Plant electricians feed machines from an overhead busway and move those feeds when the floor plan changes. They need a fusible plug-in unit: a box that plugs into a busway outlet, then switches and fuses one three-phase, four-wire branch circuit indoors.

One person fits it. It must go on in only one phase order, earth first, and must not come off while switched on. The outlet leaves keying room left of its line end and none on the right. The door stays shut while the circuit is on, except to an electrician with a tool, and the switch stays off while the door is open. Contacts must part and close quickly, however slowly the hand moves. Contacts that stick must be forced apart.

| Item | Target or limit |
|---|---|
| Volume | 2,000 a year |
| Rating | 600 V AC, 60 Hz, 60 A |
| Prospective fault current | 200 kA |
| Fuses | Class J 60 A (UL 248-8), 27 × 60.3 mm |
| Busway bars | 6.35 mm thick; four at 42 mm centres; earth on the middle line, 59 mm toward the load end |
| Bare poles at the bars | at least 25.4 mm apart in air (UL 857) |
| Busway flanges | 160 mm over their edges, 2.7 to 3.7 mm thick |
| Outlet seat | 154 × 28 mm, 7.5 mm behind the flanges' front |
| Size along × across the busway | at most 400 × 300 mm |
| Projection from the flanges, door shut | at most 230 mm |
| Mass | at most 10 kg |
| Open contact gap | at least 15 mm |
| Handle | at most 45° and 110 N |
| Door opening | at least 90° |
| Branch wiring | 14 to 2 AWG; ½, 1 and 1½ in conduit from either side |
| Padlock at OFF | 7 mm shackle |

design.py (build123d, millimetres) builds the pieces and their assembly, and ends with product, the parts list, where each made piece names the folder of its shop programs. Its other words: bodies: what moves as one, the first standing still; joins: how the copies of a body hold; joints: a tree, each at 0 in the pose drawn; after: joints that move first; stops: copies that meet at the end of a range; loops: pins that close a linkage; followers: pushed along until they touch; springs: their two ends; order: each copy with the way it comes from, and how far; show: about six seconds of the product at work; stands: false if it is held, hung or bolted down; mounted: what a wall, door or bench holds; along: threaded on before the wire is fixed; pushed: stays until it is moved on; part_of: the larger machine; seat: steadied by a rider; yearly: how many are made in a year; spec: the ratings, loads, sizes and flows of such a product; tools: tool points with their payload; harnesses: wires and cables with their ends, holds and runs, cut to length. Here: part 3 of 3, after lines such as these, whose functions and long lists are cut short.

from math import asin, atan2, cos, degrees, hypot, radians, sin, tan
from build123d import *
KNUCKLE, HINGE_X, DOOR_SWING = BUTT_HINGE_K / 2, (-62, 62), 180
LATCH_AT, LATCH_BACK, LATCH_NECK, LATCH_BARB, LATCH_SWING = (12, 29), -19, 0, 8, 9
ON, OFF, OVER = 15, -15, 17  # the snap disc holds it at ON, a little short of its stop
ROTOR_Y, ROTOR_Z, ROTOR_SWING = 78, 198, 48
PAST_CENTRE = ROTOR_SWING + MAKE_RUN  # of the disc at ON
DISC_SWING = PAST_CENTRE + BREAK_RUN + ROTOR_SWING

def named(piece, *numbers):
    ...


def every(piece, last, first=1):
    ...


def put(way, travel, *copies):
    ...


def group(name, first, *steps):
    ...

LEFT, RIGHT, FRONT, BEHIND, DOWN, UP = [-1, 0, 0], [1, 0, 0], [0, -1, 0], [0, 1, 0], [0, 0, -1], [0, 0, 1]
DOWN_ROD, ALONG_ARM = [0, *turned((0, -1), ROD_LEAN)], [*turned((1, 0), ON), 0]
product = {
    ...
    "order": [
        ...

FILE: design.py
        *[group(f"load {n}", f"Fuse strap-{n + 3}", put(FRONT, 20, f"Fuse clip-{n + 3}", f"Lug-{n}"), put(BEHIND, 20, f"Clip rivet-{n + 3}", f"Lug screw-{n}")) for n in (1, 2, 3)],
        *[group(f"chute {n}", f"Chute cheek-{2 * n - 1}", put(RIGHT, 20, *every("Arc plate", 4 * n, 4 * n - 3)), put(RIGHT, 20, f"Chute cheek-{2 * n}")) for n in (1, 2, 3)],
        # the rotor is moulded round its blades
        {"group": "rotor", "steps": [{"put": every("Contact blade", 3)}, put(RIGHT, 200, "Rotor-1"), put(RIGHT, 20, "@crank"), put(LEFT, 12, *every("Crank screw", 2))]},
        group("rod", "Spring rod-1", put(DOWN_ROD, 100, "Main spring-1"), put(DOWN_ROD, 30, "Seat washer-1")),  # a fixture holds the spring short until the rod is on its pins
        group("snap", "Mechanism frame-1", put(LEFT, 40, "Disc axle-1"),
              *[put(RIGHT, 40, part) for part in ("Disc bush-1", "@disc", "Disc washer-1", "Lock nut-1", "Abutment pin-1")], put(LEFT, 20, "Lock nut-2"), put(LEFT, 30, "@rotor")),
        group("pan", "Pan-1", put(BEHIND, 15, "Earth stud-3"), put(FRONT, 60, "Line base-1", "Load base-1", "Lug-4"), put(BEHIND, 15, "Lug screw-4"), put(FRONT, 60, *every("Base screw", 4)),
              *[put(FRONT, 70, f"@{strap} {n}") for strap in ("line", "middle", "load") for n in (1, 2, 3)],
              put(FRONT, 60, *every("Strap screw", 19, 11), *named("Wire screw", 1, 2, 3, 4)), put(FRONT, 70, "@snap"),
              put(FRONT, 90, *every("Frame screw", 2)), put(RIGHT, 40, "@rod"), put(FRONT, 15, *every("E-clip", 3, 2))),
        put(FRONT, 200, "@pan"),
        put(BEHIND, 20, *every("Pan screw", 4)),
        put(UP, 40, *every("Terminal screw", 9, 7)),
        put(FRONT, 160, "Terminal screw-6", "Earth nut-3"),
        group("neutral bar", "Terminal link-5", put(RIGHT, 20, "Lug-5"), put(LEFT, 20, "Terminal nut-5", "Lug screw-5")),
        group("neutral", "Neutral base-1", put(RIGHT, 30, "@neutral bar"), put(RIGHT, 40, *every("Strap screw", 10, 9), "Wire screw-5")),
        put(FRONT, 100, "@neutral"),
        put(LEFT, 20, *every("Side screw", 2)),
        {"put": ["Terminal screw-5"], "path": [[15, 0, 0], [0, -60, 0]]},
        *[put(FRONT, 120, f"@chute {n}") for n in (1, 2, 3)],
        put(FRONT, 150, "Arc cover-1"),
        put(FRONT, 150, *every("Cover screw", 2)),

        group("hook", "Busway hook-1", put(LEFT, 30, "Hook guide-1")),
        group("hook on rods", "Upper rod-1", put(LEFT, 60, "@hook"), put(LEFT, 50, "Hook spring-1"), put(FRONT, 15, "E-clip-1"), put(RIGHT, 70, "Lower rod-1")),
        group("slide", "Interlock slide-1", put(UP, 30, "Spring stud-4")),
        group("rail", "Rail-1", put(DOWN, 15, *every("Rail standoff", 2))),
        group("top", "Top wall-1", put(DOWN, 20, *every("Handle stop", 2)), put(UP, 30, *every("Pivot stud", 3), *every("Spring stud", 3)),
              put(UP, 40, "Padlock bracket-1"), put(UP, 40, *every("Bracket rivet", 2)), put(UP, 40, "@rail"), put(UP, 40, "Rod carrier-1"),
              put(UP, 60, *every("Rail screw", 5)), {"put": ["@hook on rods"], "path": [[-12, 0, 0], [0, 0, 50]]}, put(RIGHT, 20, *every("Rod nut", 2)),
              put(UP, 20, *every("Finger sleeve", 2)), {"put": ["Aligning finger-1"], "path": [[-8, 0, 0], [0, 0, 50]]}, put(UP, 30, *every("Finger screw", 2)),
              *[put(DOWN, 30, part) for part in ("Large washer-4", "Large washer-5", "Spacer-1", "Latch-1", "Large washer-1", "Stud nut-1",
                                                 "Spacer-2", "Spacer-3", "@slide", "Large washer-2", "Large washer-3", "Stud nut-2", "Stud nut-3", "@arm")],
              *[put(UP, 30, part) for part in ("Thrust washer-1", "Lockout plate-1", "Handle-1")], put(UP, 30, *every("Handle screw", 2)),
              put(DOWN, 30, "Latch spring-1", "Slide spring-1", "Return spring-1"), put(DOWN, 20, *every("Stud nut", 7, 4))),  # spring hooks are threaded into their holes
        {"put": ["@top"], "path": [[2, 4, 0], [0, 28, 7], [0, 0, 70]]},  # it slides forward on the flanges, and the drive pin enters the fork
        put(UP, 20, *every("Wall screw", 4)),
        group("bottom", "Bottom wall-1", put(DOWN, 15, "Earth stud-2")),
        put(DOWN, 20, "@bottom"),
        put(DOWN, 20, *every("Wall screw", 10, 5)),
        {"put": ["Earth nut-2"], "path": [[0, 0, 20], [0, -50, 0]]},
        put(DOWN, 30, "Rail-2"),
        put(DOWN, 30, *every("Rail screw", 9, 6)),
        *[group(f"clamp {n}", f"Clamp plate-{n}", put(FRONT, 20, f"Clamp heel-{n}"), put(BEHIND, 10, f"Clamp nut-{n}")) for n in range(1, 5)],
        *[put(BEHIND, 30, f"@clamp {n}") for n in range(1, 5)],
        put(FRONT, 10, *every("Clamp washer", 4)),
        put(FRONT, 32, *every("Clamp screw", 4)),

        put(FRONT, 120, *every("Fuse", 3)),
        group("door", "Door-1", put(BEHIND, 20, *every("Hinge door leaf", 2), *every("Hinge box leaf", 2)), put(BEHIND, 30, *every("Hinge foot", 2)),
              put(FRONT, 20, *every("Door standoff", 3), "Earth stud-1", "Nameplate-1"),
              *[put(BEHIND, 70, part) for part in ("Window plate-1", "Defeat screw-1", "Door catch-1", "Catch spring-1", "Catch keeper-1")],
              put(BEHIND, 20, *every("Keeper screw", 3), "Earth nut-1"), put(FRONT, 20, *every("Window screw", 2), *every("Nameplate rivet", 4))),
        put(FRONT, 80, "@door"),  # it is hung open, with the switch OFF, and then shut
        put(DOWN, 20, *every("Hinge screw", 4)),
    ],
    "show": [
        {"move": {"handle": -19, "disc": PAST_CENTRE + 4}, "seconds": 0.9},
        {"move": {"handle": OFF - ON, "disc": DISC_SWING}, "seconds": 0.2},
        {"move": {"latch": -LATCH_SWING}, "seconds": 0.4},
        {"move": {"door": DOOR_SWING / 2}, "seconds": 1.6},
        {"move": {"door": 0}, "seconds": 1.4},
        {"move": {"latch": 0}, "seconds": 0.3},
        {"move": {"handle": -2.5, "disc": PAST_CENTRE - 4}, "seconds": 1},
        {"move": {"handle": 0, "disc": 0}, "seconds": 0.2},
    ],
    "stands": False,
    "mounted": every("Rail", 2),
    "part_of": "busway",
    "spec": {
        "volts": 600, "amps": 60, "hz": 60, "ka": 200, "watts_lost": 30, "cooling": "AN", "ip": 20, "grams": 8800,
        "mates": [["Stab jaw-1", "busway bar 6.35 thick"], ["Stab jaw-5", "busway earth bar 6.35 thick"], ["Stab insulator-1", "busway outlet"], *[[rail, "busway flange"] for rail in every("Rail", 2)],
                  ["Fuse clip-1", "Class J 60 A"], ["Body-1", "conduit knockouts 1/2, 1 and 1 1/2 in"], ["Lug-1", "wire 14 to 2 AWG"]],
        "swap": {"pull": FRONT, "grip": "Body-1", "release": "handle", "live": False, "tools": True},  # the four clamps are slackened and slid aside too
        "work": [{"drive": "handle", "by": "hand", "out": "rotor", "travel": ROTOR_SWING}],
    },
}
